We want to add a small guided air cylinder to our web shop: a 20 mm bore, 50 mm stroke unit with a flat tool plate that goes out and back without turning. The customers are small machine builders who lift, push and stop parts, or hang a gripper on the plate. Think 20,000 a year at a mid-market price. It should arrive ready to run, with speed set by hand each way (50 to 500 mm/s) and a signal at each end of the stroke for a 24 V controller, on 3-pin M8 plugs. Nobody will oil it. Leaks and sticking slides are what come back to us, and it has to survive a 0.8 m drop in its carton.

It runs indoors on 1 to 10 bar, from -10 to 60 °C. It must carry 3.5 kg sideways at the plate at full stroke, and stop that load from 500 mm/s. At 5 bar it should lift 9 kg straight up. The plate may twist 0.1° each way at most. Keep it under 1 kg, 95 mm wide and 115 mm long with the plate in. The body can be 40 mm high, or 85 mm with air fittings; cables don't count. It goes on existing machines, so the holes are fixed: M5 screws from above or M6 from below on 28 × 44 mm, four M5 in the rear on 72 × 24, and four M5 in the plate on 70 × 18. The underside, rear and plate each take two 3 mm dowels, 28 mm apart. The rear may sit flat on a wall. Air comes by 6 mm tube to Rc 1/8 ports on top, but some people need the side instead.

The maker is a precision machine shop. It can pay for modest tooling, but assembly is by hand at a bench, with no sorting or matching of parts.

The designer's answer:

The bore fixes the push: π/4 × 20² = 314 mm², so 157 N at 5 bar and 314 N at 10 bar. A 10 mm rod takes a quarter of that area on the way back, which leaves 118 N at 5 bar. Lifting 9 kg needs 88 N, plus about 4 N for the slide itself, so two fifths of the push is in hand. The harder cases are 3.5 kg hanging sideways at full stroke, the same 3.5 kg arriving at 500 mm/s, and a slide that must not bind between -10 and 60 °C.

**Holding the plate straight**

The simplest guide is a piston rod that isn't round. With flats 10 mm wide and 0.035 mm of play it would turn 0.035/10 rad, or 0.2°, twice what is allowed. Two separate guide rods, 27 mm to each side of the piston rod, do much better. With 0.056 mm of play at most, the plate rolls 0.056/54 rad, which is 0.06° each way.

Ball bushes would run with less friction, but even the compact kind for a 12 mm rod is 19 mm across. The bolts and switches fill the middle of the top, so the ports sit over the guides. With a port floor 9.3 mm down, the body would need its full 40 mm of height to leave 1.2 mm of metal over a ball bush. I take oil-soaked sintered bronze bushes, 12 × 15 × 30 mm, and the body stays at 36 mm.

Each rod carries 17.5 N, 66.5 mm in front of the bush. The edge pressure is 17.5/(12 × 30) × (1 + 6 × 81.5/30) = 0.84 MPa. At 0.5 m/s that makes 0.42 MPa·m/s, well inside what such bronze takes. Bending in the rod is only 17.5 × 66.5/170 = 7 MPa. I stay at 12 mm because it leaves 2 mm of wall around an M8 thread in the rod's end.

A second bush at the rear looks attractive, but the rods may not stick out of a face that sits on a wall. They are 95 mm long and end 2 mm inside the rear face. At full stroke their ends have come forward to 34.5 mm, so a rear bush would stand empty just when it is needed. The price is some sag: the play lets the plate drop about 0.15 mm below the bushes' centre line at full stroke.

The rods are C45, ground, hard chromed and polished to 11.96 mm. The plate is C45 too, 81 × 30 × 8 mm, milled from cold-drawn flat bar and nickel plated. An aluminium plate would be lighter, but the guide bolts rule it out. At 12 N m an M8 pulls about 12/(0.2 × 0.008) = 7.5 kN, on 30 mm² under its head, or 250 MPa, about where common aluminium bar yields.

No parts may be matched, so the rods can't sit in tight holes in the plate. Each floats in a 12.2 mm recess and is bolted while it lies in its bush, taking the bushes' own pitch. After that the play has to cover heat and the rods' tilt. Steel plate and aluminium body part by 54 × 11.5e-6 × 40 = 0.025 mm at 60 °C, against at least 0.035 mm of play. The 0.01 mm left calls for closer limits on the squareness of the rods' ends and of the recess floors than the model sets, still to be worked out.

The bolt heads must sink into 8 mm of plate. A standard low M8 head is 5 mm high and would leave about 0.7 mm of web over the rod recess. I have a 4 mm head cold headed instead, which leaves 1.7 mm. At 40,000 bolts a year the tool is reasonable.

**One profile for bore, guides and switches**

Milling the body from solid would mean long holes and undercut grooves in every piece. An extrusion gives the guide holes, the bore's rough hole, two T-slots and four round switch grooves for the cost of one die, and we use about 1.8 km of it a year. The side without ports also gets a 6 mm deep channel, which saves about 17 g. The alloy is 6063-T6. The bore is honed and hard anodised, and the piston seal runs straight on the coat, without a liner.

The side ports need passages. At the front one 3 mm drilling from the side port runs through the foot of the top port, over the bush, and into a pocket by the bore. At the rear a corner M5 thread is in the way. The side port moves forward there, and a slanted drilling meets two lengthwise ones, closed by pressed-in steel balls. At 500 mm/s the air moves at 157,000/7.07 mm/s, or 22 m/s, through a 3 mm hole, which is modest.

An aluminium collar in front and a plain cover behind close the bore. Each sits between a step and a retaining ring, so there are no small screws to fit. O-rings seal them, led in at 20° so that they aren't cut on the way in; a cut O-ring is a returned cylinder.

**Stopping the load**

Load and slide bring (3.5 + 0.36) × 0.5²/2 = 0.48 J. Air cushions would take roughly 10 mm more at each end and push the length past 115 mm. I use a 3 mm TPU bumper on each side of the piston, standing 1.4 mm proud of its hub. At an estimated 1.4 kN/mm, 0.5 J with 10 bar behind it squeezes the bumper 1.1 mm and peaks at 1.5 kN. The ring groove's flank is 35 mm², so it sees 43 MPa. On the way out about 1.2 kN pulls on the M5 centre bolt, well under the 4/(0.2 × 0.005) = 4 kN with which its 4 N m clamps the joint. The same pull reaches the piston through the rod's riveted end, at about 55 MPa in shear.

**Speed, signals and assembly**

Two bought elbow valves throttle the exhaust, which steadies the load, and a lock nut holds each setting in transit. A ring magnet in the piston works two solid-state switches through 3.5 mm of aluminium. Outside limit switches would need brackets that bend in a parcel.

Balls and bushes go in first, and each bush is ball sized after pressing. Then come the head cover, the greased piston and rod, and the collar. The guide rods follow with the body lying flat, then the plate and its bolts. The centre bolt is tightened last, with the plate in, so that the piston rod finds its own line; a spanner holds the rod by two flats. Plugs, valves and switches finish the unit, and each one is tested for leaks and free travel. The bolts are thread-locked and the piston is riveted, so a worn unit is replaced, not rebuilt.

**Against the brief**

- Stroke: 50.5 mm as drawn, but 50 isn't shown at the limits. ISO 2768-m lets collar and piston each be 0.2 mm longer, which leaves 0.1 mm for two bumpers, the head cover and the ring grooves, so both lengths need closer limits.
- Size: met with the valves on top, at 83 mm wide, 103 mm long and 36 mm high, or 73.5 mm with the valves fully open. Missed with the valves on the side, where they take the width to about 120 mm. Even with the throttles moved into the tubes, a bare elbow of this size would make it 83 + 16.6 = 99.6 mm, so I ask the buyer: may fittings on the side stand outside the 95 mm?
- Mass: met, about 0.9 kg.
- Twist: met, 0.06° each way from the play, with the load centred between the rods.
- 3.5 kg sideways: met at full stroke, with the load taken at the plate's face. A load further out must be lighter.
- The same load at 1 bar: not shown. The bushes' reactions add up to 35 × (66.5 + 96.5)/30 = 190 N, and at a friction of 0.1 they take 19 N of the 24 N return pull, before the seals. The friction must be measured, and I ask the buyer: may this load need more than 1 bar?
- 9 kg lift at 5 bar: met, but it must be throttled to about 320 mm/s to stay within 0.5 J.
- Raised load kept up when the air is dumped: missed, for the reason given below. Until that is cured the unit isn't sold for lifting, so that use is missed too, though the push is there.
- 3.5 kg from 500 mm/s: to be tested. On paper it is 0.48 J against 0.5 J, and that limit rests on an estimate of the bumper's stiffness.
- Speed set by hand from 50 to 500 mm/s, leaks at 10 bar, the temperature range and life on the first grease: to be tested.
- Rear flat on a wall: it fits, as the guide rods stay 0.6 mm inside even with a bumper squeezed flat, but free travel is missed. A tight wall shuts the guide holes, and the returning rods squeeze the air there to a third: 2 bar on 2 × 112 mm², or 45 N, against a pull of 24 N at 1 bar. Each hole needs a vent groove in the rear face, which the model lacks. The coiled leads overhang the rear edge on top and must be tucked aside if the wall is taller than the body.
- Hole patterns, dowels, ports, tube, 24 V signals and M8 plugs: met. The M6 threads are cut in 5.4 mm holes, so they have only about 55% of full height, over 12 mm of depth.
- Carton drop: to be tested. A loose slide could bring 0.36 × 9.81 × 0.8 = 2.8 J to a bumper made for 0.5 J, so a card insert, not in the model yet, must fill the gap behind the plate, hold the plate in from the front and keep the plastic elbows off the carton's walls.
- Bench assembly without matching: no parts are matched, but free travel isn't shown until the rods' ends and the recess floors have their squareness limits.
- Price: not costed, which must be done before release.

Three weak spots need more explanation. The port floors come within 1.2 and 0.85 mm of the bush seats, so drilling depth matters. There is no brake, so a raised load drops when the air is dumped. Lifting needs a pilot-operated check valve and a hand vent at the port that holds the load, the rear one if the plate faces up and the front one if it faces down, and the model has neither. A fully open speed valve leaves 85 - 73.5 = 11.5 mm of height, too little to put a check valve under it. I still have to find one valve that does both jobs, with its vent, in the 49 mm above the body, and to test that it keeps 9 kg up with the air dumped. Until then the shop doesn't sell the unit for lifting. The gap behind the plate closes to 8 mm, and the machine has to guard it.

design.py (build123d, millimetres) builds the pieces and their assembly, and ends with product, the parts list, where each made piece names the folder of its shop programs. Its other words: bodies: what moves as one, the first standing still; joins: how the copies of a body hold; joints: a tree, each at 0 in the pose drawn; after: joints that move first; holds_by: the pair that keeps a setting, or hand, or load; flexible: thin and springy; stops: copies that meet at the end of a range; cables: drawn only; order: each copy with the way it comes from, and how far; show: about six seconds of the product at work; stands: false if it is held, hung or bolted down; mounted: what a wall, door or bench holds; set: formed after fitting; in_place: wound, tied or threaded where it sits; carries: the load of its use; yearly: how many are made in a year; spec: the ratings, loads, sizes and flows of such a product; drives: what moves each axis; tools: tool points with their payload; tolerances: datums, sizes and fits that matter, by piece. Part 1 of 2:

FILE: design.py
"""Compact guided pneumatic cylinder: 20 mm bore, 50 mm stroke, slide bearings, with two flow controls and two switches."""
import math

from build123d import *


# The axis
BORE, STROKE, GUIDE_X, GUIDE = 20, 50, 27, 12
OVERTRAVEL = 0.5  # the stroke is 50, 0 to +1.5: no stack of tolerances may cut it short
TRAVEL = STROKE + OVERTRAVEL

# Body section: x across, z up from the bore's axis
BODY_W, BODY_H, BODY_L, BODY_R, EDGE_R = 83, 36, 87, 0.8, 0.4
AXIS_Z = BODY_H / 2
CHANNEL_W, CHANNEL_DEPTH, FLANK = 15.6, 6, 30
RECESS_W, RECESS_DEPTH = 33.6, 1
UNDER_RECESS_W = 16
SWITCH_X, SWITCH_Z, SWITCH_GROOVE, SWITCH_NECK = 4.5, 14.9, 4.2, 3.1  # round groove for 4 mm switches
TEE_X, TEE_NECK, TEE_LIP, TEE_W, TEE_H = 22, 5.4, 2.8, 8.4, 4.5  # T-slots for M5 bolts
GUIDE_HOLE = 14.2  # as extruded

# Threads: major diameter, pitch, tap drill
M5, M6, M8 = (5, 0.8, 4.2), (6, 1, 5), (8, 1.25, 6.8)
PIPE, PIPE_TAPER = (9.728, 0.907, 8.4), "1:16"  # Rc 1/8 ports, R 1/8 studs and plugs (ISO 7-1): cut with the taper, drawn plain at the gauge plane
POINT, JIG_POINT, BREAK, LEAD_IN = 140, 118, 0.3, 30  # drill points on the machines and in the jig, edge break, slope of a seal's lead-in

# Mounting faces of the body
MOUNT_X, MOUNT_Y, MOUNT_PITCH, MOUNT_HOLE, MOUNT_CBORE, MOUNT_CBORE_DEPTH = 14, 17, 44, 5.4, 9.5, 5.5
MOUNT_THREAD = 12  # M6 from below
REAR_X, REAR_Z, REAR_THREAD, REAR_DRILL = 36, 12, 13, 14.5  # M5
DOWEL, DOWEL_X, DOWEL_DEPTH, DOWEL_DRILL, DOWEL_DRILL_DEPTH, DOWEL_SLOT = 3, 14, 6, 2.8, 6.5, 3.5  # for ISO 2338 pins
MOUNT_BREAK_ARC = 210  # on the recess's floor a counterbore's edge is broken up to the foot of the step
HANG_HOLE, HANG_DEPTH = 3.2, 10  # to hang the body by in the anodising bath
MOUNTS = [(side * MOUNT_X, MOUNT_Y + k * MOUNT_PITCH) for side, k in ((-1, 0), (1, 0), (1, 1), (-1, 1))]
REAR_HOLES = [(sx * REAR_X, sz * REAR_Z) for sx, sz in ((-1, -1), (1, -1), (1, 1), (-1, 1))]
UNDER_DOWELS = [(side * DOWEL_X, MOUNT_Y + MOUNT_PITCH / 2) for side in (-1, 1)]
END_DOWELS = [(side * DOWEL_X, 0) for side in (-1, 1)]
GUIDES = [(side * GUIDE_X, 0) for side in (-1, 1)]

# The bore and its ends
ANODISE = 0.03  # bore, seats and ring grooves are cut so much larger: half of the 25 um coat grows out of each wall
SEAT, SEAT_DEPTH = 22, 7.5
# A gasket, 22.7 across when free, is led in twice at 20 degrees, over rounded edges (ISO 3601-2): at the mouth, and again out of the ring groove.
# The ring bears on the groove's outer flank only, which stays square; the inner one is the second lead-in.
SEAT_LEAD, SEAT_LEAD_ANGLE, SEAT_MOUTH_R, SEAT_BLEND_R = 1.2, 20, 0.2, 0.5
RING_EDGE, RING_GROOVE, RING_SLOT, RING_T = 1.5, 23, 1.1, 1  # DIN 472, 22 x 1
RING_LUG, RING_BACK, RING_HOLE, RING_GAP = 4.2, 2.5, 2, 5.1
RELIEF, RELIEF_DEPTH = 20.8, 10.5  # keeps the piston seal off the air pockets' edges
BORE_CUT, SEAT_CUT, GROOVE_CUT = (size + ANODISE for size in (BORE, SEAT, RING_GROOVE))
SEAT_SLOPE = math.tan(math.radians(SEAT_LEAD_ANGLE))
SEAT_MOUTH, RAMP_START = SEAT_CUT + 2 * SEAT_LEAD * SEAT_SLOPE, RING_EDGE + RING_SLOT
RAMP_END = RAMP_START + (GROOVE_CUT - SEAT_CUT) / 2 / SEAT_SLOPE

# Ports and air passages
# A short Rc tap with a lead of 1.5 pitches goes past the 7.4 that the longest R 1/8 needs, and leaves 6.5 of full thread on top and 6.2 at the side
# (JIS B 0203 asks 6.2), with the gauge plane in the face. The ports go no deeper: their floors come within 1.2 and 0.85 of the bush seat
PORT_X, FRONT_PORT, REAR_PORT, PORT_THREAD, PORT_DRILL = 25, 11.5, 9, 7.9, 9.3  # depths
SIDE_PORT_Z, SIDE_PORT_Y, SIDE_THREAD, SIDE_DRILL = 10.5, 63.5, 7.6, 9
PASSAGE, PASSAGE_Z, PASSAGE_X, OVERRUN = 3, 10.3, 10.5, 0.8  # the overrun is how far one drilling passes another
FRONT_CROSS_Y, FRONT_CROSS_END = 9.5, 8  # leaves 3.3 to the mounting hole and 2 to its counterbore
REAR_CROSS_Y, REAR_CROSS_SLANT = 65.8, 10  # from the side port's floor, slanted away from the mounting hole: 3.7 to it and 2.4 to its counterbore
POCKET, POCKET_X, POCKET_Z = 12, 6, 5.5  # crescents behind each seat that open the passages into the bore
BALL, BALL_SEAT, BALL_SEAT_DEPTH = 3.57, 3.5, 3  # a 9/64 ball, which irons its reamed seat tight
TOP_PORTS = [(PORT_X, FRONT_PORT), (PORT_X, BODY_L - REAR_PORT)]
SIDE_PORTS = [(FRONT_PORT, SIDE_PORT_Z), (SIDE_PORT_Y, SIDE_PORT_Z)]
LONG_PASSAGES = [(PORT_X, PASSAGE_Z), (PASSAGE_X, PASSAGE_Z)]
FRONT_CROSS_DEPTH = BODY_W / 2 - FRONT_CROSS_END
REAR_CROSS = Plane((BODY_W / 2 - SIDE_DRILL, REAR_CROSS_Y, PASSAGE_Z), z_dir=Vector(1, 0, 0).rotate(Axis.Z, -REAR_CROSS_SLANT))
REAR_CROSS_DEPTH = (REAR_CROSS.origin.X - PASSAGE_X) / REAR_CROSS.z_dir.X + OVERRUN
LONG_DEPTHS = [BODY_L - REAR_CROSS_Y - (REAR_CROSS.origin.X - x) * math.tan(math.radians(REAR_CROSS_SLANT)) + OVERRUN for x, _ in LONG_PASSAGES]

# End plate
PLATE_W, PLATE_H, PLATE_T, PLATE_GAP, PLATE_EDGE = 81, 30, 8, 8, 0.5
TOOL_X, TOOL_Z, MOUTH = 35, 9, 0.2
PLATE_DOWEL = DOWEL + 0.01  # the nickel closes it to 3 H7
GUIDE_CBORE, GUIDE_CBORE_DEPTH, CENTRE_CBORE, CENTRE_CBORE_DEPTH = 12.5, 4.3, 9.5, 5.2
GUIDE_BOLT_HOLE, CENTRE_BOLT_HOLE = 8.7, 5.5
ROD_RECESS_D, ROD_RECESS = GUIDE + 0.2, 2  # each guide rod floats 0.1 every way until it is bolted, and so takes its bush's line
ROD_SPOT_D, ROD_SPOT = 11, 0.2  # the piston rod's seat, cut with the recesses, so that the three rods stand parallel
TOOL_HOLES = [(sx * TOOL_X, sz * TOOL_Z) for sx, sz in ((-1, -1), (1, -1), (1, 1), (-1, 1))]
PLATE_Y = -PLATE_GAP - PLATE_T

# Guides. The chromed rod, 11.96 js6, has 0.035 to 0.056 of play in its 12 H6 bush, so the plate rolls 0.06 degrees each way at most.
# The rods are bolted while they lie in the bushes: the play has to take only the 0.025 by which body and plate part at 60 C (0.019 at -10 C).
GUIDE_PLAY, CHROME = 0.04, 0.02
GUIDE_ROD_SHORT = 2  # the rods stay clear of a wall that the rear face is bolted to, with the bumper squeezed flat
GUIDE_ROD_D, GUIDE_ROD_L, GUIDE_ROD_THREAD, GUIDE_ROD_DRILL = GUIDE - GUIDE_PLAY - 2 * CHROME, ROD_RECESS + PLATE_GAP + BODY_L - GUIDE_ROD_SHORT, 12.5, 15
GUIDE_ROD_LEAD = 0.8
BUSH_SEAT, BUSH_L, BUSH_PRESS = 15, 30, 0.04  # s7 in H7; the bore is drawn as fitted: a sizing ball, pushed through after pressing, leaves it 12 H6
BOLT_HEAD, BOLT_HEAD_H, BOLT_HEAD_R, BOLT_KEY, BOLT_SOCKET, BOLT_SOCKET_LEAD = 11.5, 4, 0.7, 5, 2.8, 0.4
BOLT_L, BOLT_TIP, BOLT_NECK_R, BOLT_BLANK = 12, 0.8, 0.4, 7.2
SCREW_L, SCREW_HEAD, SCREW_HEAD_H, SCREW_KEY, SCREW_SOCKET = 10, 8.5, 5, 4, 2.75  # ISO 4762 M5x10

# Collar and head cover
COVER_D, COVER_T = SEAT - 0.07, 4.8  # 0.2 of end play (0.05 at the limits) lets the ring snap in; the air holds them against it
GASKET_ID, GASKET_CORD, GASKET_ROOT, GASKET_SLOT = 19, 1.5, 19.7, 2
ROD, NOSE, COLLAR_LIP = 10, 18.6, 10.4
ROD_SEAL_OD, ROD_SEAL_H, ROD_SEAL_SLOT, ROD_SEAL_AT, LIP_PRESS = 14, 2.8, 3.15, 1.5, 0.25

# Piston, from its front hub
PISTON_D, PISTON_L, PISTON_LAND = BORE - 0.3, 10, 1.5  # the guides' play lets it stray 0.11, so only its seal touches the bore
HUB_D, HUB_HEAD, HUB_NECK_D, HUB_NECK = 12, 0.7, 11, 0.9
MAGNET_OD, MAGNET_ID, MAGNET_T, MAGNET_SLOT, MAGNET_SLIT = 19, 13, 3, 3.15, 0.5
PISTON_SEAL_ID, PISTON_SEAL_T, PISTON_SEAL_SLOT, PISTON_SEAL_PRESS = 14, 2.2, 2.65, 0.4
# A bumper of 92 Shore A (1.4 kN/mm) stands 1.4 proud of its hub. The hardest blow allowed, 0.5 J at 10 bar, squeezes it 1.1, with 1.5 kN on a ring groove that bears 5.
BUMPER_D, BUMPER_T, BUMPER_LIP, BUMPER_BORE, VENT_W, VENT_DEPTH, VENTS = 18, 3, 0.8, 12.2, 1.5, 0.5, 4
SPIGOT, SPIGOT_PRESS, SPIGOT_R, RIVET_H = 7, 0.05, 0.2, 1  # the press fit is also the seal between piston and rod
HUB_L = HUB_HEAD + HUB_NECK
PISTON_ALL = PISTON_L + 2 * HUB_L
MAGNET_AT = HUB_L + PISTON_LAND
PISTON_SEAL_AT = MAGNET_AT + MAGNET_SLOT + PISTON_LAND

# The stack along the bore, retracted
COLLAR_Y = RING_EDGE + RING_T
COVER_Y = BODY_L - COLLAR_Y - COVER_T
PISTON_Y = COVER_Y - BUMPER_T - PISTON_L - HUB_L
COLLAR_L = COVER_Y - 2 * BUMPER_T - PISTON_L - TRAVEL - COLLAR_Y
ROD_D, ROD_L = ROD - 0.05, PISTON_Y + PLATE_GAP + ROD_SPOT
ROD_THREAD, ROD_DRILL, ROD_LEAD = 10, 12.5, 1
ROD_FLATS, ROD_FLATS_L = 8, 5  # a spanner behind the plate holds the rod against the centre bolt

# Side plugs, R1/8
PLUG_L, PLUG_KEY, PLUG_SOCKET = 5.5, 5, 3.5  # the short pattern, which ends flush

# Flow controls, heights from the body's top
STUD_TOP, HEX_AF, HEX_Z, HEX_H, BOSS_D, BOSS_H = 3.4, 10, 16.2, 3.9, 8.3, 1.7
STUD_THREAD_TOP, STUD_NECK_D, STUD_NECK = 1.5, 8.5, 0.7  # the thread ends in a neck under the elbow's shoulder
STUD_IN, STUD_D, STUD_WAIST, STUD_BORE, ORIFICE, ORIFICE_Z = 5, 9, 7, 5, 3, 4.5
BARREL_D, BARREL_CHAMFER, BARREL_R = 14.4, 1.2, 1.4
PIP_D, PIP_H, PIP_AT = 1.6, 0.3, 12.5  # the moulding's gate, on top of the socket
SOCKET_Z, SOCKET_D, SOCKET_L, RELEASE_D, RELEASE_T, REACH, TUBE = 10.8, 11.6, 18.5, 11.3, 1.4, 21, 6  # push-in socket for 6 mm tube
TUBE_DEPTH, RELEASE_STEM, RELEASE_IN, RELEASE_BARB, RELEASE_BARB_L = 14, 7.6, 5, 8.2, 1
NUT_D, NUT_H, NUT_RIBS, KNOB_D, KNOB_H, KNOB_RIBS, KNOB_Z, KNURL = 10, 3.5, 32, 7.8, 3.8, 26, 32.7, 0.15
NEEDLE, NEEDLE_PITCH, NEEDLE_TURNS, NEEDLE_OPEN, NEEDLE_CONE = 4.5, 0.5, 10, 8, 3  # turns and cone
ELBOW_SWIVEL = (-11, -19)
NUT_Z = HEX_Z + HEX_H + BOSS_H
NEEDLE_LIFT = NEEDLE_OPEN * NEEDLE_PITCH

# Switches, leads and what is on them
SWITCH_L, SWITCH_D, SWITCH_RIB, SWITCH_TOP, SWITCH_LIFT = 22, 4, 2.9, 2.2, 0.17
SWITCH_HEAD_W, SWITCH_HEAD_L, SWITCH_HEAD_H = 3.3, 4.4, 0.4  # the raised pad round its screw
FRONT_SWITCH_Y, REAR_SWITCH_Y = 15, 76.5  # their tips
SET_SCREW, SET_SCREW_PITCH, SET_SCREW_L, SET_SCREW_AT, SET_SCREW_TIP, LAMP_D, LAMP_AT = 2.5, 0.45, 4, 2.2, 1.5, 1.2, 19
LEAD_D, LEAD_Z = 2.6, 0.6
MARKER_D, MARKER_L, MARKER_BORE, MARKER_RIBS, MARKER_RIB_H = 4.8, 10, 3.8, 12, 0.5
BUNDLE, TIE_W, TIE_T, TIE_HEAD_L, TIE_HEAD_W, TIE_HEAD_H = 5.8, 2.5, 1, 5, 4.7, 3.6
M8_GRIP, M8_GRIP_L, M8_TAIL, M8_TAIL_L, M8_RING_L, M8_THREAD_L = 9.6, 14, 5.5, 9, 11, 6.5  # IEC 61076-2-104
M8_CUP, M8_NECK, M8_NECK_L, M8_CORE, M8_PIN, M8_PIN_R, M8_KEY = 6.5, 5.5, 3, 5.6, 1, 1.7, 0.7

# The body's faces, each with z outward
FRONT = Plane((0, 0, 0), (1, 0, 0), (0, -1, 0))
REAR = Plane((0, BODY_L, 0), (-1, 0, 0), (0, 1, 0))
TOP = Plane((0, 0, BODY_H / 2), (1, 0, 0), (0, 0, 1))
UNDER = Plane((0, 0, -BODY_H / 2), (-1, 0, 0), (0, 0, -1))
SIDE = Plane((BODY_W / 2, 0, 0), (0, 1, 0), (1, 0, 0))
UP, DOWN = (Align.CENTER, Align.CENTER, Align.MIN), (Align.CENTER, Align.CENTER, Align.MAX)
SLOPE = math.tan(math.radians(LEAD_IN))


def point_length(d, angle=POINT):
    return d / 2 / math.tan(math.radians(angle / 2))


def sink(d, depth, start=0):
    """A flat-bottomed hole, or a groove from start to depth, under each location."""
    with Locations((0, 0, -start)):
        Cylinder(d / 2, depth - start, align=DOWN, mode=Mode.SUBTRACT)


def drill(d, depth, angle=POINT):
    """A blind hole that ends in the drill's point."""
    sink(d, depth)
    with Locations((0, 0, -depth)):
        Cone(0, d / 2, point_length(d, angle), align=DOWN, mode=Mode.SUBTRACT)


def mouth(d, deep, start=0, slope=1):
    """The chamfer that leads into a hole of diameter d."""
    with Locations((0, 0, -start)):
        Cone(d / 2, d / 2 + deep * slope, deep, align=DOWN, mode=Mode.SUBTRACT)


def groove(root, outside, at, width):
    """An outside groove on a piece that is turned about z."""
    with BuildSketch(Plane.XZ) as section:
        with Locations((root / 2, at)):
            Rectangle((outside - root) / 2 + 1, width, align=Align.MIN)
    return section.sketch


def knurled(d, ribs):
    """The section of a straight knurl."""
    with BuildSketch() as section:
        Polygon(*[Vector(d / 2 - KNURL * (k % 2), 0).rotate(Axis.Z, 180 * k / ribs) for k in range(2 * ribs)], align=None)
    return section.sketch


def body_section(bore=BORE_CUT):
    """The extrusion, seen from the plate."""
    top, run = BODY_H / 2, CHANNEL_DEPTH * math.tan(math.radians(FLANK))
    with BuildSketch() as section:
        RectangleRounded(BODY_W, BODY_H, BODY_R)
        with Locations((-GUIDE_X, top)):  # lightening channel
            Polygon((-CHANNEL_W / 2, 0), (run - CHANNEL_W / 2, -CHANNEL_DEPTH), (CHANNEL_W / 2 - run, -CHANNEL_DEPTH), (CHANNEL_W / 2, 0), align=None, mode=Mode.SUBTRACT)
        with Locations((0, top)):
            Rectangle(RECESS_W, 2 * RECESS_DEPTH, mode=Mode.SUBTRACT)
        with Locations((0, -top)):
            Rectangle(UNDER_RECESS_W, 2 * RECESS_DEPTH, mode=Mode.SUBTRACT)
        with Locations((-TEE_X, -top), (TEE_X, -top)):
            Rectangle(TEE_NECK, 2 * TEE_LIP, mode=Mode.SUBTRACT)
            with Locations((0, TEE_LIP + TEE_H / 2)):
                Rectangle(TEE_W, TEE_H, mode=Mode.SUBTRACT)
        with GridLocations(2 * SWITCH_X, 2 * top, 2, 2):
            Rectangle(SWITCH_NECK, 2 * (top - SWITCH_Z), mode=Mode.SUBTRACT)
        fillet(section.vertices().filter_by(lambda v: abs(v.X) < BODY_W / 2 - 2 * BODY_R and math.dist((abs(v.X), abs(v.Y)), (SWITCH_X, SWITCH_Z)) > SWITCH_GROOVE / 2), EDGE_R)
        with GridLocations(2 * SWITCH_X, 2 * SWITCH_Z, 2, 2):
            Circle(SWITCH_GROOVE / 2, mode=Mode.SUBTRACT)
        with Locations(*GUIDES):
            Circle(GUIDE_HOLE / 2, mode=Mode.SUBTRACT)
        Circle(bore / 2, mode=Mode.SUBTRACT)
    return section.sketch


def seat_section():
    """Half of the room for a cover and its ring, from the body's face at z = 0 down to the step."""
    seat, root, lip = SEAT_CUT / 2, GROOVE_CUT / 2, SEAT_MOUTH / 2
    with BuildSketch(Plane.XZ) as section:
        Polygon((0, -SEAT_DEPTH), (seat, -SEAT_DEPTH), (seat, -RAMP_END), (root, -RAMP_START), (root, -RING_EDGE), (seat, -RING_EDGE), (seat, -SEAT_LEAD),
                (lip, 0), (lip + 1, 0), (lip + 1, 1), (0, 1), align=None)
        for corner, radius in (((lip, 0), SEAT_MOUTH_R), ((seat, -SEAT_LEAD), SEAT_BLEND_R), ((seat, -RAMP_END), SEAT_BLEND_R)):
            fillet(section.vertices().sort_by_distance(corner)[0], radius)
    return section.sketch


def counterbore_break():
    """The edge break round a mounting hole's counterbore, on the side that looks along -x."""
    with BuildPart() as edge:
        with BuildSketch(Plane.XZ.rotated((0, 0, 180 - MOUNT_BREAK_ARC / 2))):
            Polygon((MOUNT_CBORE / 2 - MOUTH, -2 * MOUTH), (MOUNT_CBORE / 2 + MOUTH, 0), (MOUNT_CBORE / 2 - MOUTH, 0), align=None)
        revolve(revolution_arc=MOUNT_BREAK_ARC)
    return edge.part


def make_body():
    with BuildPart() as body:
        extrude(FRONT * body_section(), amount=BODY_L, dir=(0, 1, 0))
        chamfer([edge for end in body.faces().filter_by(Axis.Y) for edge in end.outer_wire().edges()], BREAK)
        for face in (FRONT, REAR):  # seat with its ring groove and lead-ins, relief and air pocket at each end
            revolve(face * seat_section(), Axis(face.origin, face.z_dir), mode=Mode.SUBTRACT)
            with Locations(face):
                sink(RELIEF, RELIEF_DEPTH)
                mouth(BORE_CUT, (RELIEF - BORE_CUT) / 2 / SLOPE, RELIEF_DEPTH, SLOPE)
                with Locations((POCKET_X * face.x_dir.X, POCKET_Z)):
                    sink(POCKET, RELIEF_DEPTH, SEAT_DEPTH)
        with Locations(FRONT):
            with Locations(*GUIDES):
                sink(BUSH_SEAT, BUSH_L)
                mouth(BUSH_SEAT, BREAK)
            with Locations((-REAR_X, REAR_Z)):
                drill(HANG_HOLE, HANG_DEPTH)
                mouth(HANG_HOLE, MOUTH)
        with Locations(REAR):
            with Locations(*GUIDES):
                mouth(GUIDE_HOLE, BREAK)
            with Locations(*REAR_HOLES):
                sink(M5[0], REAR_THREAD)
                drill(M5[2], REAR_DRILL)
                mouth(M5[0], MOUTH)
            for (x, z), depth in zip(LONG_PASSAGES, LONG_DEPTHS):
                with Locations((-x, z)):
                    drill(PASSAGE, depth)
                    sink(BALL_SEAT, BALL_SEAT_DEPTH)
                    mouth(BALL_SEAT, MOUTH)
        with Locations(TOP):
            with Locations(*MOUNTS):
                sink(MOUNT_HOLE, BODY_H)
                sink(MOUNT_CBORE, MOUNT_CBORE_DEPTH)
                mouth(MOUNT_CBORE, MOUTH)
            with Locations(*[Location((x, y, -RECESS_DEPTH), (0, 0, 180 * (x < 0))) for x, y in MOUNTS]):
                add(counterbore_break(), mode=Mode.SUBTRACT)
            with Locations(*TOP_PORTS):
                sink(PIPE[0], PORT_THREAD)
                sink(PIPE[2], PORT_DRILL)
                mouth(PIPE[0], BREAK)
        with Locations(UNDER):
            with Locations(*MOUNTS):
                sink(M6[0], MOUNT_THREAD)
                mouth(M6[0], MOUTH)
        for face, places in ((REAR, END_DOWELS), (UNDER, UNDER_DOWELS)):
            with Locations(face):
                with Locations(*places):
                    sink(DOWEL, DOWEL_DEPTH)
                    drill(DOWEL_DRILL, DOWEL_DRILL_DEPTH)
                    mouth(DOWEL, MOUTH)
        with Locations(SIDE):
            with Locations(*SIDE_PORTS):
                sink(PIPE[0], SIDE_THREAD)
                sink(PIPE[2], SIDE_DRILL)
                mouth(PIPE[0], BREAK)
            with Locations((FRONT_CROSS_Y, PASSAGE_Z)):
                drill(PASSAGE, FRONT_CROSS_DEPTH)
        with Locations(REAR_CROSS.offset(OVERRUN)):
            drill(PASSAGE, OVERRUN + REAR_CROSS_DEPTH, JIG_POINT)
    return body.part


def make_end_plate():
    """The tool face lies on z = 0, the rods come from below."""
    with BuildPart() as plate:
        Box(PLATE_W, PLATE_H, PLATE_T, align=DOWN)
        chamfer(plate.edges().filter_by(Axis.Z), PLATE_EDGE)
        chamfer(plate.faces().sort_by(Axis.Z)[-1].edges() + plate.faces().sort_by(Axis.Z)[0].edges(), PLATE_EDGE)
        with Locations(*TOOL_HOLES):
            sink(M5[0], PLATE_T)
            mouth(M5[0], MOUTH)
        with Locations(*GUIDES):
            sink(GUIDE_BOLT_HOLE, PLATE_T)
            sink(GUIDE_CBORE, GUIDE_CBORE_DEPTH)
            mouth(GUIDE_CBORE, MOUTH)
        sink(CENTRE_BOLT_HOLE, PLATE_T)
        sink(CENTRE_CBORE, CENTRE_CBORE_DEPTH)
        mouth(CENTRE_CBORE, MOUTH)
        with Locations(END_DOWELS[1]):
            sink(PLATE_DOWEL, DOWEL_DEPTH)
            sink(DOWEL_DRILL, DOWEL_DRILL_DEPTH)
            mouth(PLATE_DOWEL, MOUTH)
        with BuildSketch():
            with Locations(END_DOWELS[0]):
                SlotOverall(DOWEL_SLOT, PLATE_DOWEL)
        extrude(amount=-DOWEL_DEPTH, mode=Mode.SUBTRACT)
        chamfer(plate.edges(Select.LAST).group_by(Axis.Z)[-1], MOUTH)
        with Locations(Plane((0, 0, -PLATE_T), (1, 0, 0), (0, 0, -1))):
            with Locations(*GUIDES):
                sink(ROD_RECESS_D, ROD_RECESS)
                mouth(ROD_RECESS_D, BREAK)
            sink(ROD_SPOT_D, ROD_SPOT)
            with Locations(*TOOL_HOLES):
                mouth(M5[0], MOUTH)
    return plate.part


def make_guide_rod():
    """Drawn as ground, without its chrome."""
    with BuildPart() as rod:
        Cylinder(GUIDE_ROD_D / 2, GUIDE_ROD_L, align=UP)
        chamfer(rod.edges().sort_by(Axis.Z)[0], BREAK)
        chamfer(rod.edges().sort_by(Axis.Z)[-1], GUIDE_ROD_LEAD)
        with Locations(Plane.YX):
            sink(M8[0], GUIDE_ROD_THREAD)
            drill(M8[2], GUIDE_ROD_DRILL)
            mouth(M8[0], MOUTH)
    return rod.part


def make_guide_bush():
    """Porous bronze, soaked in oil; both ends are alike, so that it goes in either way."""
    with BuildPart() as bush:
        Cylinder((BUSH_SEAT + BUSH_PRESS) / 2, BUSH_L, align=UP)
        Cylinder(GUIDE / 2, BUSH_L, align=UP, mode=Mode.SUBTRACT)
        chamfer(bush.edges().filter_by(GeomType.CIRCLE), BREAK)
    return bush.part


def make_guide_bolt():
    """M8 with a small low head, which sinks into the 8 mm plate."""
    with BuildPart() as bolt:
        Cylinder(BOLT_HEAD / 2, BOLT_HEAD_H, align=UP)
        fillet(bolt.edges().sort_by(Axis.Z)[-1], BOLT_HEAD_R)
        fillet(bolt.edges().sort_by(Axis.Z)[0], BOLT_NECK_R)
        Cylinder(BOLT_BLANK / 2, M8[1], align=DOWN)
        fillet(bolt.edges().filter_by(GeomType.CIRCLE).sort_by_distance((0, 0, 0))[0], BOLT_NECK_R)
        with Locations((0, 0, -M8[1])):
            Cylinder(M8[0] / 2, BOLT_L - M8[1], align=DOWN)
        chamfer(bolt.edges().sort_by(Axis.Z)[0], BOLT_TIP)
        with BuildSketch(Plane.XY.offset(BOLT_HEAD_H)):
            RegularPolygon(BOLT_KEY / 2, 6, major_radius=False)
        extrude(amount=-BOLT_SOCKET, mode=Mode.SUBTRACT)
        with Locations((0, 0, BOLT_HEAD_H)):
            drill(BOLT_KEY - MOUTH, BOLT_SOCKET)
            mouth(BOLT_KEY - MOUTH, BOLT_SOCKET_LEAD, slope=1 / SLOPE)
    return bolt.part


def make_centre_bolt():
    with BuildPart() as bolt:
        Cylinder(SCREW_HEAD / 2, SCREW_HEAD_H, align=UP)
        fillet(bolt.edges().sort_by(Axis.Z)[-1], BOLT_HEAD_R)
        Cylinder(M5[0] / 2, SCREW_L, align=DOWN)
        chamfer(bolt.edges().sort_by(Axis.Z)[0], 0.75 * M5[1])
        with BuildSketch(Plane.XY.offset(SCREW_HEAD_H)):
            RegularPolygon(SCREW_KEY / 2, 6, major_radius=False)
        extrude(amount=-SCREW_SOCKET, mode=Mode.SUBTRACT)
        with Locations((0, 0, SCREW_HEAD_H)):
            drill(SCREW_KEY - MOUTH, SCREW_SOCKET)
            mouth(SCREW_KEY - MOUTH, BREAK, slope=1 / SLOPE)
    return bolt.part


def make_piston_rod(tail=0):
    """As riveted over; with a tail, as it comes off the grinder."""
    r, spigot, end = ROD_D / 2, (SPIGOT + SPIGOT_PRESS) / 2, ROD_L + PISTON_ALL
    tip = [(spigot, end + tail - BREAK), (spigot - BREAK, end + tail), (0, end + tail)] if tail else [(spigot, end - RIVET_H), (spigot + RIVET_H, end), (0, end)]
    with BuildPart() as rod:
        with BuildSketch(Plane.XZ):
            Polygon((0, 0), (r - ROD_LEAD * SLOPE, 0), (r, ROD_LEAD), (r, ROD_L), (spigot, ROD_L), *tip, align=None)
            fillet(vertices().sort_by_distance((spigot, ROD_L))[0], SPIGOT_R)
        revolve()
        with Locations(Plane.YX):
            sink(M5[0], ROD_THREAD)
            drill(M5[2], ROD_DRILL)
            mouth(M5[0], MOUTH)
        with BuildSketch(Plane.XZ):  # the flats run out in a ramp, over which the rod seal climbs
            flat = ROD_FLATS / 2
            Polygon((flat, 0), (ROD, 0), (ROD, ROD_FLATS_L + (ROD - flat) / SLOPE), (flat, ROD_FLATS_L), align=None)
            mirror(about=Plane.YZ)
        extrude(amount=ROD, both=True, mode=Mode.SUBTRACT)
    return rod.part


def make_piston():
    with BuildPart() as piston:
        with Locations((0, 0, HUB_L)):
            Cylinder(PISTON_D / 2, PISTON_L, align=UP)
        chamfer(piston.edges().filter_by(GeomType.CIRCLE), BREAK)
        Cylinder(HUB_D / 2, PISTON_ALL, align=UP)
        chamfer(piston.edges().group_by(Axis.Z)[0] + piston.edges().group_by(Axis.Z)[-1], BREAK)
        for at in (HUB_HEAD, HUB_L + PISTON_L):  # the bumpers snap in behind the hubs' heads
            revolve(groove(HUB_NECK_D, HUB_D, at, HUB_NECK), mode=Mode.SUBTRACT)
        revolve(groove(MAGNET_ID, PISTON_D, MAGNET_AT, MAGNET_SLOT), mode=Mode.SUBTRACT)
        revolve(groove(PISTON_SEAL_ID, PISTON_D, PISTON_SEAL_AT, PISTON_SEAL_SLOT), mode=Mode.SUBTRACT)
        with Locations(Plane.YX):
            sink(SPIGOT, PISTON_ALL)
            mouth(SPIGOT, BREAK)
        with Locations((0, 0, PISTON_ALL)):
            mouth(SPIGOT, RIVET_H)
    return piston.part


def make_collar():
    """The outer face lies on z = 0; air passes round the nose."""
    with BuildPart() as collar:
        Cylinder(COVER_D / 2, COVER_T, align=UP)
        chamfer(collar.edges().filter_by(GeomType.CIRCLE), MOUTH)
        Cylinder(NOSE / 2, COLLAR_L, align=UP)
        fillet(collar.edges().filter_by(GeomType.CIRCLE).sort_by_distance((0, 0, COVER_T))[0], EDGE_R)
        chamfer(collar.edges().sort_by(Axis.Z)[-1], BREAK)
        revolve(groove(GASKET_ROOT, COVER_D, (COVER_T - GASKET_SLOT) / 2, GASKET_SLOT), mode=Mode.SUBTRACT)
        with Locations(Plane.YX):
            sink(ROD, COLLAR_L)
            sink(COLLAR_LIP, ROD_SEAL_AT)
            sink(ROD_SEAL_OD, ROD_SEAL_AT + ROD_SEAL_SLOT, ROD_SEAL_AT)
            mouth(COLLAR_LIP, BREAK)
        with Locations((0, 0, COLLAR_L)):
            mouth(ROD, BREAK)
    return collar.part


def make_head_cover():
    with BuildPart() as cover:
        Cylinder(COVER_D / 2, COVER_T, align=UP)
        chamfer(cover.edges().filter_by(GeomType.CIRCLE), MOUTH)
        revolve(groove(GASKET_ROOT, COVER_D, (COVER_T - GASKET_SLOT) / 2, GASKET_SLOT), mode=Mode.SUBTRACT)
    return cover.part


def make_bumper():
    """Its back lies on the piston at z = 0; the vents let air under its face at the end of the stroke."""
    with BuildPart() as bumper:
        Cylinder(BUMPER_D / 2, BUMPER_T, align=UP)
        fillet(bumper.edges().sort_by(Axis.Z)[-1], BREAK)
        with Locations((0, 0, BUMPER_T)):
            sink(HUB_NECK_D, BUMPER_T)
            sink(BUMPER_BORE, BUMPER_T - BUMPER_LIP)
            with PolarLocations(BUMPER_D / 2, VENTS):
                Box(BUMPER_D / 2, VENT_W, VENT_DEPTH, align=DOWN, mode=Mode.SUBTRACT)
    return bumper.part


def make_magnet():
    with BuildPart() as magnet:
        Cylinder(MAGNET_OD / 2, MAGNET_T)
        Cylinder(MAGNET_ID / 2, MAGNET_T, mode=Mode.SUBTRACT)
        with Locations((MAGNET_OD / 2, 0)):
            Box(MAGNET_OD, MAGNET_SLIT, MAGNET_T, mode=Mode.SUBTRACT)
    return magnet.part


def make_piston_seal():
    """Two beads on a waist, drawn at its free height."""
    height = (BORE - PISTON_SEAL_ID) / 2 + PISTON_SEAL_PRESS
    with BuildPart() as seal:
        with BuildSketch(Plane.XZ):
            with Locations((PISTON_SEAL_ID / 2 + height / 2, 0)):
                with GridLocations(height - PISTON_SEAL_T, 0, 2, 1):
                    Circle(PISTON_SEAL_T / 2)
        revolve()
    return seal.part


def make_rod_seal():
    """A U-cup with its heel on z = 0, drawn with its lips free."""
    inner, outer, h = ROD / 2, ROD_SEAL_OD / 2, ROD_SEAL_H
    middle = (inner + outer) / 2
    with BuildPart() as seal:
        with BuildSketch(Plane.XZ):
            Polygon((inner + 0.1, 0), (outer - 0.1, 0), (outer - 0.1, 0.4 * h), (outer + LIP_PRESS, 0.85 * h), (outer - 0.3, h), (middle, h / 2),
                    (inner + 0.3, h), (inner - LIP_PRESS, 0.85 * h), (inner + 0.1, 0.4 * h), align=None)
        revolve()
    return seal.part


def make_gasket():
    """Stretched on to its groove's root."""
    with BuildPart() as gasket:
        Torus((GASKET_ROOT + GASKET_CORD) / 2, GASKET_CORD / 2)
    return gasket.part


def make_retaining_ring():
    """Sprung out against its groove's floor."""
    outer, lug, back, hole, gap = GROOVE_CUT / 2, RING_LUG, RING_BACK, RING_HOLE, RING_GAP
    reach, across = outer - lug + hole, gap / 2 + hole
    turn = math.asin(across / reach)
    with BuildPart() as ring:
        with BuildSketch() as flat:
            Circle(outer + back)
            with Locations((0, -0.2 * back)):
                Circle(outer - 0.8 * back, mode=Mode.SUBTRACT)
            with Locations(Rotation(0, 0, math.degrees(turn))):
                with Locations((-gap / 4, -outer)):
                    Rectangle(2 * hole + gap / 2, 2 * lug)
            mirror(about=Plane.YZ)
            Circle(outer, mode=Mode.INTERSECT)
            Rectangle(gap, 2 * outer, align=(Align.CENTER, Align.MAX), mode=Mode.SUBTRACT)
            fillet(flat.vertices(), 0.2 * back)
            with Locations(*[(side * across, -reach * math.cos(turn)) for side in (-1, 1)]):
                Circle(hole / 2, mode=Mode.SUBTRACT)
        extrude(amount=RING_T)
    return ring.part


def make_sealing_ball():
    with BuildPart() as ball:
        Sphere(BALL / 2)
    return ball.part


def make_port_plug():
    with BuildPart() as plug:
        Cylinder(PIPE[0] / 2, PLUG_L, align=DOWN)
        chamfer(plug.edges().filter_by(GeomType.CIRCLE), PIPE[1] / 2)
        with BuildSketch():
            RegularPolygon(PLUG_KEY / 2, 6, major_radius=False)
        extrude(amount=-PLUG_SOCKET, mode=Mode.SUBTRACT)
    return plug.part


def make_valve_stud():
    """The flow control's metal core; z = 0 is the face that it screws into."""
    # The check seal that lets air in past the needle is part of the bought valve and isn't drawn
    corner = HEX_AF / 2 / math.cos(math.radians(30))
    with BuildPart() as stud:
        with BuildSketch(Plane.XY.offset(HEX_Z)):
            RegularPolygon(corner, 6)
        extrude(amount=HEX_H)
        with Locations((0, 0, HEX_Z + HEX_H)):
            Cone(HEX_AF / 2 + HEX_H / SLOPE, HEX_AF / 2 - MOUTH, HEX_H, align=DOWN, mode=Mode.INTERSECT)
            Cylinder(BOSS_D / 2, BOSS_H, align=UP)
        fillet(stud.edges(Select.LAST).filter_by(GeomType.CIRCLE).sort_by(Axis.Z)[0], EDGE_R)
        chamfer(stud.edges().sort_by(Axis.Z)[-1], BREAK)
        Cylinder(STUD_D / 2, HEX_Z, align=UP)
        with Locations((0, 0, -STUD_IN)):
            Cylinder(PIPE[0] / 2, STUD_IN + STUD_TOP, align=UP)
        chamfer(stud.edges().sort_by(Axis.Z)[0], PIPE[1] / 2)
        revolve(groove(STUD_NECK_D, PIPE[0], STUD_THREAD_TOP, STUD_NECK), mode=Mode.SUBTRACT)
        revolve(groove(STUD_WAIST, STUD_D, SOCKET_Z - TUBE / 2, TUBE), mode=Mode.SUBTRACT)
        with Locations((0, 0, NUT_Z)):
            sink(NEEDLE, NUT_Z - ORIFICE_Z)
            sink(ORIFICE, NUT_Z)
            sink(STUD_BORE, NUT_Z + STUD_IN, NUT_Z - STUD_TOP)
        with Locations((0, 0, SOCKET_Z - ORIFICE / 3)):
            Cylinder(ORIFICE / 2, STUD_D, rotation=(90, 0, 0), mode=Mode.SUBTRACT)
    return stud.part


def make_valve_elbow():
    """Swivels on the stud; the socket looks along -y."""
    socket = Plane((0, 0, SOCKET_Z), (1, 0, 0), (0, -1, 0))
    with BuildPart() as elbow:
        with Locations((0, 0, STUD_TOP)):
            Cylinder(BARREL_D / 2, HEX_Z - STUD_TOP, align=UP)
        chamfer(elbow.edges().sort_by(Axis.Z)[0], BARREL_CHAMFER)
        fillet(elbow.edges().sort_by(Axis.Z)[-1], BARREL_R)
        with BuildSketch(socket.offset(BARREL_D / 4)):
            Circle(SOCKET_D / 2 - EDGE_R - MOUTH)
        extrude(amount=BARREL_D / 2)
        with BuildSketch(socket.offset(SOCKET_L)):
            Circle(SOCKET_D / 2)
        extrude(amount=-SOCKET_L / 2)
        fillet(elbow.edges().filter_by(GeomType.CIRCLE).filter_by(lambda e: abs(e.radius - SOCKET_D / 2) < 0.01), EDGE_R)
        with Locations((0, -PIP_AT, SOCKET_Z)):
            Cylinder(PIP_D / 2, SOCKET_D / 2 + PIP_H, align=UP)
        Cylinder(STUD_D / 2, HEX_Z, align=UP, mode=Mode.SUBTRACT)
        with Locations(socket.offset(REACH)):
            sink(RELEASE_STEM, RELEASE_T + RELEASE_IN)
            sink(RELEASE_BARB, RELEASE_T + RELEASE_IN + RELEASE_BARB_L, RELEASE_T + RELEASE_IN - RELEASE_BARB_L)
            sink(TUBE, TUBE_DEPTH)
            sink(STUD_BORE, REACH)
    return elbow.part


def make_release_collar():
    with BuildPart() as collar:
        Cylinder(RELEASE_D / 2, RELEASE_T, align=DOWN)
        fillet(collar.edges().filter_by(GeomType.CIRCLE), EDGE_R)
        Cylinder(RELEASE_STEM / 2, RELEASE_T + RELEASE_IN, align=DOWN)
        with Locations((0, 0, -RELEASE_T - RELEASE_IN)):
            Cone(RELEASE_STEM / 2, RELEASE_BARB / 2, RELEASE_BARB_L, align=UP)
        sink(TUBE, RELEASE_T + RELEASE_IN)
        mouth(TUBE, BREAK)
    return collar.part


def make_lock_nut():
    with BuildPart() as nut:
        Cylinder(NUT_D / 2 + KNURL, NUT_H, align=UP)
        chamfer(nut.edges().filter_by(GeomType.CIRCLE), BREAK + KNURL)
        extrude(knurled(NUT_D, NUT_RIBS), amount=NUT_H, mode=Mode.INTERSECT)
        Cylinder(NEEDLE / 2, NUT_H, align=UP, mode=Mode.SUBTRACT)
    return nut.part


def make_needle():
    """As set, in the stud's coordinates: screwed down by its lift, the cone shuts the orifice."""
    seat = ORIFICE_Z + NEEDLE_LIFT
    with BuildPart() as needle:
        with Locations((0, 0, KNOB_Z)):
            Cylinder(KNOB_D / 2 + KNURL, KNOB_H, align=UP)
        chamfer(needle.edges().filter_by(GeomType.CIRCLE), BREAK + KNURL)
        extrude(Plane.XY.offset(KNOB_Z) * knurled(KNOB_D, KNOB_RIBS), amount=KNOB_H, mode=Mode.INTERSECT)
        with BuildSketch(Plane.XZ):
            tip, heel = ORIFICE / 2 - NEEDLE_CONE / 3, ORIFICE / 2 + NEEDLE_CONE / 6
            Polygon((0, seat - NEEDLE_CONE / 3), (tip, seat - NEEDLE_CONE / 3), (heel, seat + NEEDLE_CONE / 6), (heel, seat + NEEDLE_CONE),
                    (NEEDLE / 2, seat + NEEDLE_CONE), (NEEDLE / 2, KNOB_Z), (0, KNOB_Z), align=None)
        revolve()
    return needle.part


def make_switch():
    """From its tip at y = 0 to the lead."""
    with BuildPart() as switch:
        with BuildSketch(Plane.XZ):
            Circle(SWITCH_D / 2)
            Rectangle(SWITCH_RIB, SWITCH_TOP, align=(Align.CENTER, Align.MIN))
        extrude(amount=-SWITCH_L)
        with Locations((0, SWITCH_HEAD_L / 2, SWITCH_TOP)):
            Box(SWITCH_HEAD_W, SWITCH_HEAD_L, SWITCH_HEAD_H, align=UP)
        chamfer(switch.faces().sort_by(Axis.Z)[-1].edges(), MOUTH)
        with Locations((0, SET_SCREW_AT, SWITCH_TOP + SWITCH_HEAD_H)):
            sink(SET_SCREW, SWITCH_TOP + SWITCH_D)
        with Locations((0, LAMP_AT, SWITCH_TOP)):
            sink(LAMP_D, MOUTH)
    return switch.part


def make_switch_screw():
    with BuildPart() as screw:
        Cylinder(SET_SCREW / 2, SET_SCREW_L, align=UP)
        chamfer(screw.edges().sort_by(Axis.Z)[0], (SET_SCREW - SET_SCREW_TIP) / 2)
        with Locations((0, 0, SET_SCREW_L)):
            Box(SET_SCREW, SET_SCREW_PITCH, 2 * SET_SCREW_PITCH, align=DOWN, mode=Mode.SUBTRACT)
    return screw.part


def make_marker_sleeve():
    with BuildPart() as sleeve:
        with BuildSketch():
            Circle(MARKER_D / 2)
            Circle(MARKER_BORE / 2, mode=Mode.SUBTRACT)
            with PolarLocations(MARKER_BORE / 2, MARKER_RIBS, start_angle=15):  # ribs that grip the lead
                Ellipse(MARKER_RIB_H, MARKER_RIB_H / 2)
        extrude(amount=MARKER_L / 2, both=True)
    return sleeve.part


def make_cable_tie():
    """Round a bundle along y, with its tail cut flush."""
    r = BUNDLE / 2
    with BuildPart() as tie:
        with Locations((0, 0, r + TIE_HEAD_H / 2)):
            Box(TIE_HEAD_L, TIE_HEAD_W, TIE_HEAD_H)
            fillet(tie.edges(), TIE_T / 2)
            Box(TIE_HEAD_L, TIE_W + 2 * BREAK, TIE_T, mode=Mode.SUBTRACT)
            Box(TIE_HEAD_L, TIE_W, TIE_T)
        with BuildSketch(Plane.XZ):
            Circle(r + TIE_T)
            Circle(r, mode=Mode.SUBTRACT)
        extrude(amount=TIE_W / 2, both=True)
    return tie.part


def make_plug_grip():
    """Moulded on to the lead, which leaves along +z."""
    with BuildPart() as grip:
        Cylinder(M8_CUP / 2, M8_RING_L - M8_NECK_L, align=UP)
        Cylinder(M8_NECK / 2, M8_RING_L, align=UP)
        with Locations((0, 0, M8_RING_L)):
            Cylinder(M8_GRIP / 2, M8_GRIP_L, align=UP)
        with Locations((0, 0, M8_RING_L + M8_GRIP_L)):
            Cone(M8_GRIP / 2, M8_TAIL / 2, M8_TAIL_L, align=UP)
        Cylinder(M8_CORE / 2, M8_THREAD_L, align=UP, mode=Mode.SUBTRACT)
        with Locations((0, M8_CORE / 2, 0)):  # the key
            Box(M8_KEY, M8_KEY, M8_THREAD_L, align=UP)
        with Locations((0, 0, M8_THREAD_L)):  # the pins
            with PolarLocations(M8_PIN_R, 3, start_angle=30):
                Cylinder(M8_PIN / 2, M8_THREAD_L - M8_PIN, align=DOWN)
    return grip.part


def make_plug_ring():
    with BuildPart() as ring:
        Cylinder(M8[0] / 2, M8_RING_L, align=UP)
        extrude(Plane.XY.offset(M8_THREAD_L) * knurled(M8_GRIP, KNOB_RIBS), amount=M8_RING_L - M8_THREAD_L)
        Cylinder(M8_CUP / 2, M8_RING_L - M8_NECK_L, align=UP, mode=Mode.SUBTRACT)
        Cylinder(M8_NECK / 2, M8_RING_L, align=UP, mode=Mode.SUBTRACT)
    return ring.part


def inward(y, x=0, z=0):
    """The place of a round piece whose z runs towards the rear."""
    return Location((x, y, AXIS_Z + z), (-90, 0, 0))


def outward(y, x=0, z=0, turn=0):
    """The place of a piece whose z runs towards the plate."""
    return Location((x, y, AXIS_Z + z), (90, 0, turn))


def aimed(at, way):
    return Plane(at, z_dir=way).location


def along(at, way, distance):
    return tuple(Vector(at) + Vector(way).normalized() * distance)


VALVES = [Location((x, y, BODY_H)) for x, y in TOP_PORTS]
ELBOWS = [valve * Rotation(0, 0, swivel) for valve, swivel in zip(VALVES, ELBOW_SWIVEL)]
SOCKETS = [elbow * Location((0, -REACH, SOCKET_Z), (90, 0, 0)) for elbow in ELBOWS]
GROOVE_Z = AXIS_Z + SWITCH_Z
SWITCHES = [Location((SWITCH_X, FRONT_SWITCH_Y, GROOVE_Z + SWITCH_LIFT)), Location((-SWITCH_X, REAR_SWITCH_Y, GROOVE_Z + SWITCH_LIFT), (0, 0, 180))]
SET_SCREW_Z = -SWITCH_LIFT - math.sqrt(SWITCH_GROOVE**2 - SET_SCREW_TIP**2) / 2  # its tip bears on the groove's floor and lifts the switch against the lips
BALL_Y = BODY_L - BALL_SEAT_DEPTH + math.sqrt(BALL**2 - PASSAGE**2) / 2

# Where the leads lie: the middle and direction of each marker, the middle and roll of each tie, the lead end of each plug
MARKERS = [((6, 62, 42.6), (0.1, 1, 0)), ((-11.9, 60.4, 48.7), (-0.1, 1, -0.33))]
TIES = [((5.8, 76, 39.2), 50), ((-11.8, 77.2, 41.2), -100)]
PLUGS = [(5, 118, M8_GRIP / 2), (-32, 104, M8_GRIP / 2)]
PLUG_PLACES = [Location((x + M8_RING_L + M8_GRIP_L + M8_TAIL_L, y, z), (0, -90, 0)) for x, y, z in PLUGS]
LEAD_STARTS = [tuple((switch * Location((0, SWITCH_L, LEAD_Z))).position) for switch in SWITCHES]
THROUGH_MARKER = [[(along(at, way, end * MARKER_L / 2), way) for end in (-1, 1)] for at, way in MARKERS]


def through_tie(n, angle, way=1):
    """A strand that lies against the tie's strap, at that angle from +x towards +z."""
    side = Vector(1, 0, 0).rotate(Axis.Y, -angle)
    return along(TIES[n][0], side, (BUNDLE - LEAD_D) / 2), (0, way, 0)

LEADS = [  # no bend is tighter than three diameters
    [(LEAD_STARTS[0], (0, 1, 0)), ((4.9, 47, 38), (0.05, 1, 0.9)), *THROUGH_MARKER[0], through_tie(0, 90),
     ((1.9, 85.4, 41.1), (-1, 0.45, -0.1)), ((-7.5, 84.8, 39.9), (-1, -0.65, -0.1)), through_tie(1, 270, -1),
     ((-6.4, 67.8, 39.2), (1, -0.5, 0)), ((1.9, 67.9, 39.2), (1, 0.55, 0)), through_tie(0, 210),
     ((4.5, 95, 37), (0, 1, 0)), ((9, 115, 37.5), (0.3, 1, 0)), ((19, 175, 33), (0.1, 1, -0.1)), ((4, 215, 24), (-1, 0.5, -0.4)), ((-38, 238, 11), (-1, 0.1, -0.25)),
     ((-80, 212, 3), (-0.2, -1, -0.15)), ((-68, 180, 1.4), (1, -0.5, 0)), ((-34, 168, 1.4), (1, -0.7, 0)), ((-16, 138, 1.4), (0.45, -1, 0)), (PLUGS[0], (1, 0, 0))],
    [(LEAD_STARTS[1], (0, -1, 0)), ((-4.6, 48.2, 35.9), (-0.1, -1, 0.85)), ((-6.4, 44.9, 42.6), (-0.35, 0, 1)), ((-9.5, 48.3, 49.4), (-0.45, 1, 0.65)), *THROUGH_MARKER[1], through_tie(1, 90),
     ((-14.2, 88.4, 39.9), (-0.85, 1, -0.4)), ((-26.2, 91.2, 38.1), (-1, -0.4, 0.15)), ((-32.1, 81.1, 42.4), (0.15, -1, 0.4)), ((-23.2, 72.4, 44.2), (1, -0.25, -0.15)),
     ((-9, 65.5, 37.8), (1, -0.45, -0.2)), ((4.5, 66.5, 37.4), (1, 0.65, 0.25)), through_tie(0, 330),
     ((7.5, 95, 36.5), (0, 1, -0.1)), ((12, 115, 36), (0.3, 1, -0.1)), ((22, 180, 30), (0.1, 1, -0.1)), ((8, 236, 24), (-1, 0.5, -0.3)), ((-45, 255, 13), (-1, -0.1, -0.3)),
     ((-85, 205, 2.5), (-0.15, -1, -0.1)), ((-76, 160, 1.4), (0.7, -1, 0)), ((-52, 132, 1.4), (0.45, -1, 0)), (PLUGS[1], (1, 0, 0))],
]

if __name__ == "__main__":
    guide_rod, guide_bush, guide_bolt, bumper, gasket, ring = make_guide_rod(), make_guide_bush(), make_guide_bolt(), make_bumper(), make_gasket(), make_retaining_ring()
    ball, plug, stud, elbow, release, nut, needle = make_sealing_ball(), make_port_plug(), make_valve_stud(), make_valve_elbow(), make_release_collar(), make_lock_nut(), make_needle()
    switch, switch_screw, marker, tie, plug_grip, plug_ring = make_switch(), make_switch_screw(), make_marker_sleeve(), make_cable_tie(), make_plug_grip(), make_plug_ring()
    assembly = Compound(children=[
        Location((0, 0, AXIS_Z)) * make_body(),  # Body-1
        *[inward(0, x) * guide_bush for x, _ in GUIDES],  # Guide bush
        *[inward(BALL_Y, x, z) * ball for x, z in LONG_PASSAGES],  # Sealing ball
        inward(COLLAR_Y) * make_collar(),  # Collar-1
        inward(COLLAR_Y + ROD_SEAL_AT) * make_rod_seal(),  # Rod seal-1
        inward(COVER_Y) * make_head_cover(),  # Head cover-1
        *[inward(y + COVER_T / 2) * gasket for y in (COLLAR_Y, COVER_Y)],  # Gasket
        *[inward(y) * ring for y in (RING_EDGE, COVER_Y + COVER_T)],  # Retaining ring
        *[Location((BODY_W / 2, y, AXIS_Z + z), (0, 90, 0)) * plug for y, z in SIDE_PORTS],  # Port plug
        inward(-PLATE_GAP - ROD_SPOT) * make_piston_rod(),  # Piston rod-1
        inward(PISTON_Y) * make_piston(),  # Piston-1
        inward(PISTON_Y + MAGNET_AT + MAGNET_SLOT / 2) * make_magnet(),  # Magnet-1
        inward(PISTON_Y + PISTON_SEAL_AT + PISTON_SEAL_SLOT / 2) * make_piston_seal(),  # Piston seal-1
        outward(PISTON_Y + HUB_L) * bumper,  # Bumper-1
        inward(PISTON_Y + HUB_L + PISTON_L) * bumper,  # Bumper-2
        outward(PLATE_Y) * make_end_plate(),  # End plate-1
        *[inward(-PLATE_GAP - ROD_RECESS, x) * guide_rod for x, _ in GUIDES],  # Guide rod
        *[outward(PLATE_Y + GUIDE_CBORE_DEPTH, x, turn=turn) * guide_bolt for (x, _), turn in zip(GUIDES, (-5, 15))],  # Thread-locked guide bolt
        outward(PLATE_Y + CENTRE_CBORE_DEPTH, turn=25) * make_centre_bolt(),  # Thread-locked centre bolt-1
        *[place * stud for place in VALVES],  # Flow control stud
        *[place * elbow for place in ELBOWS],  # Flow control elbow
        *[place * release for place in SOCKETS],  # Flow control release collar
        *[place * Location((0, 0, NUT_Z)) * nut for place in VALVES],  # Flow control lock nut
        *[place * needle for place in VALVES],  # Flow control needle
        *[place * switch for place in SWITCHES],  # Magnetic switch
        *[place * Location((0, SET_SCREW_AT, SET_SCREW_Z)) * switch_screw for place in SWITCHES],  # Switch screw
        *[aimed(at, way) * marker for at, way in MARKERS],  # Marker sleeve
        *[Location(at, (0, roll, 0)) * tie for at, roll in TIES],  # Cable tie
        *[place * plug_grip for place in PLUG_PLACES],  # Lead plug
        *[place * plug_ring for place in PLUG_PLACES],  # Lead plug ring
    ])


def thread(male, size, start, end):
    return {"male": male, "d": size[0], "pitch": size[1], "from": list(start), "to": list(end)}


def pipe_thread(male, start, end):
    return {**thread(male, PIPE, start, end), "taper": PIPE_TAPER}


def fit(at, size, **more):
    return {"at": list(at), "size": size, **more}


def level(at, place):
    return {"at": list(at), "place": place}


def both(*names):
    return [f"{name}-{n}" for name in names for n in (1, 2)]


def unit(n, *names):
    return [f"{name}-{n}" for name in names]


FLOW_CONTROL = "one-way flow control valve, meter-out, elbow, R1/8 with thread sealant, push-in for 6 mm tube, 10 bar"
FLOW_PARTS = [f"Flow control {part}" for part in ("stud", "elbow", "release collar", "lock nut", "needle")]
SWITCH = "magnetic proximity switch for 4 mm round groove, solid state, two-wire, 10 to 28 V DC, 40 mA, with lamp, IP67"
LEAD_PLUG = "moulded M8 A cable plug, 3 pins, straight, 60 V, 3 A"
FORWARD, REARWARD, ABOVE = [0, -1, 0], [0, 1, 0], [0, 0, 1]
AREA = math.pi * BORE**2 / 4
WORKING_BAR, MOST_BAR, SIDE_LOAD = 5, 10, 35
ENDS = ((1, "front"), (2, "rear"))
NEEDLE_THREAD = (NEEDLE, NEEDLE_PITCH)
SHUT, FULL_OPEN, SLOWER = -360 * NEEDLE_OPEN, 360 * (NEEDLE_TURNS - NEEDLE_OPEN), 720
NUT_RUN = round(360 * (KNOB_Z - NUT_Z - NUT_H) / NEEDLE_PITCH)  # from the stud up to the knob
BOLTED = [*zip(both("Thread-locked guide bolt"), both("Guide rod")), ("Thread-locked centre bolt-1", "Piston rod-1")]

# Limits, on the sizes as drawn, before any coat. Coated, the bore is 20 H8, the seats are 22 H9, and the ring grooves are as DIN 472 has them for a load from one side.
GENERAL, RING_STACK = "ISO 2768-mK", 0.03
BORE_ENDS = [feature for face in (FRONT, REAR) for feature in (
    fit(face.from_local_coords((0, -SEAT_CUT / 2, -COLLAR_Y - COVER_T / 2)), "H8", position=0.05, ra=0.8),
    fit(face.from_local_coords((0, -GROOVE_CUT / 2, -RING_EDGE - RING_SLOT / 2)), [0, 0.1]),
    level(face.from_local_coords((0, -(SEAT + RELIEF) / 4, -SEAT_DEPTH)), RING_STACK),
    level(face.from_local_coords((0, -(SEAT + RING_GROOVE) / 4, -RING_EDGE)), RING_STACK))]
PORT_FLOORS = [
    *[level((x + PASSAGE, y, BODY_H / 2 - PORT_DRILL), 0.1) for x, y in TOP_PORTS],
    *[level((BODY_W / 2 - SIDE_DRILL, y, z - PASSAGE), 0.1) for y, z in SIDE_PORTS],
    *[fit((BODY_W / 2 - (SIDE_THREAD + SIDE_DRILL) / 2, y, z - PIPE[2] / 2), "H11", position=0.2) for y, z in SIDE_PORTS]]
COVER_FITS = [fit((0, COVER_D / 2, COVER_T - 2 * BREAK), "h8"), fit((0, GASKET_ROOT / 2, COVER_T / 2), "h9", ra=1.6), level((0, (SEAT + RELIEF) / 4 - MOUTH, COVER_T), 0.05)]

product = {
    "name": "Compact guided pneumatic cylinder, 20 mm bore, 50 mm stroke",
    "yearly": 20000,
    "pieces": {
        "Body": {"folder": "body", "material": "aluminium 6063-T6", "finish": "grey hard anodised aluminium", "threads": [
            pipe_thread(False, face.from_local_coords((*at, 0)), face.from_local_coords((*at, -depth)))
            for face, ports, depth in ((TOP, TOP_PORTS, PORT_THREAD), (SIDE, SIDE_PORTS, SIDE_THREAD)) for at in ports]},
        "End plate": {"folder": "end_plate", "material": "steel C45", "finish": "nickel"},
        "Guide rod": {"folder": "guide_rod", "material": "steel C45", "finish": "chrome", "threads": [thread(False, M8, (0, 0, 0), (0, 0, GUIDE_ROD_THREAD))]},
        "Guide bush": {"bought": f"sintered bronze bush {GUIDE} x {BUSH_SEAT} x {BUSH_L}, oil-soaked", "material": "sintered bronze SINT-A50, oil-soaked", "finish": "bronze", "grams": 12.7},
        "Thread-locked guide bolt": {"folder": "guide_bolt", "material": "bolt steel 23MnB4", "finish": "nickel", "threads": [thread(True, M8, (0, 0, -M8[1]), (0, 0, -BOLT_L))]},
        "Piston rod": {"folder": "piston_rod", "material": "stainless steel 304", "finish": "stainless steel", "set": True},
        "Piston": {"folder": "piston", "material": "aluminium 6061-T6", "finish": "aluminium"},
        "Collar": {"folder": "collar", "material": "aluminium 6061-T6", "finish": "aluminium"},
        "Head cover": {"folder": "head_cover", "material": "aluminium 6061-T6", "finish": "aluminium"},
        "Bumper": {"folder": "bumper", "material": "TPU", "finish": "#d9b45a plastic"},
        "Thread-locked centre bolt": {"bought": "ISO4762 M5x10", "finish": "nickel"},
        "Magnet": {"bought": "slit ring magnet 19 x 13 x 3, rubber-bonded ferrite, magnetised along", "material": "rubber NBR", "finish": "dark brown rubber", "grams": 1.6},
        "Piston seal": {"bought": "double-acting pneumatic piston seal 20 x 14 x 2.2, NBR, 10 bar", "material": "rubber NBR", "finish": "black rubber", "grams": 0.4},
        "Rod seal": {"bought": "pneumatic rod seal 10 x 14 x 2.8, NBR U-cup, 10 bar", "material": "rubber NBR", "finish": "black rubber", "grams": 0.2},
        "Gasket": {"bought": f"ORING {GASKET_ID}x{GASKET_CORD}", "material": "rubber NBR", "finish": "black rubber"},
        "Retaining ring": {"bought": "bore circlip DIN 472 22 x 1, groove 23 x 1.1", "material": "spring steel", "finish": "blackened spring steel", "grams": 1, "flexible": True},
        "Sealing ball": {"bought": f"BALL {BALL}"},
        "Port plug": {"bought": "short taper screw plug R1/8, hexagon socket 5, with thread sealant", "material": "mild steel S235", "finish": "nickel", "grams": 2.5,
                      "threads": [pipe_thread(True, (0, 0, 0), (0, 0, -PLUG_L))]},
        "Flow control stud": {"bought": FLOW_CONTROL, "material": "brass", "finish": "nickel", "grams": 9,
                              "threads": [pipe_thread(True, (0, 0, STUD_THREAD_TOP), (0, 0, -STUD_IN)), thread(False, NEEDLE_THREAD, (0, 0, NUT_Z), (0, 0, HEX_Z))]},
        "Flow control elbow": {"bought": FLOW_CONTROL, "material": "PBT", "finish": "black plastic", "grams": 3},
        "Flow control release collar": {"bought": FLOW_CONTROL, "material": "acetal (POM)", "finish": "black plastic", "grams": 0.3},
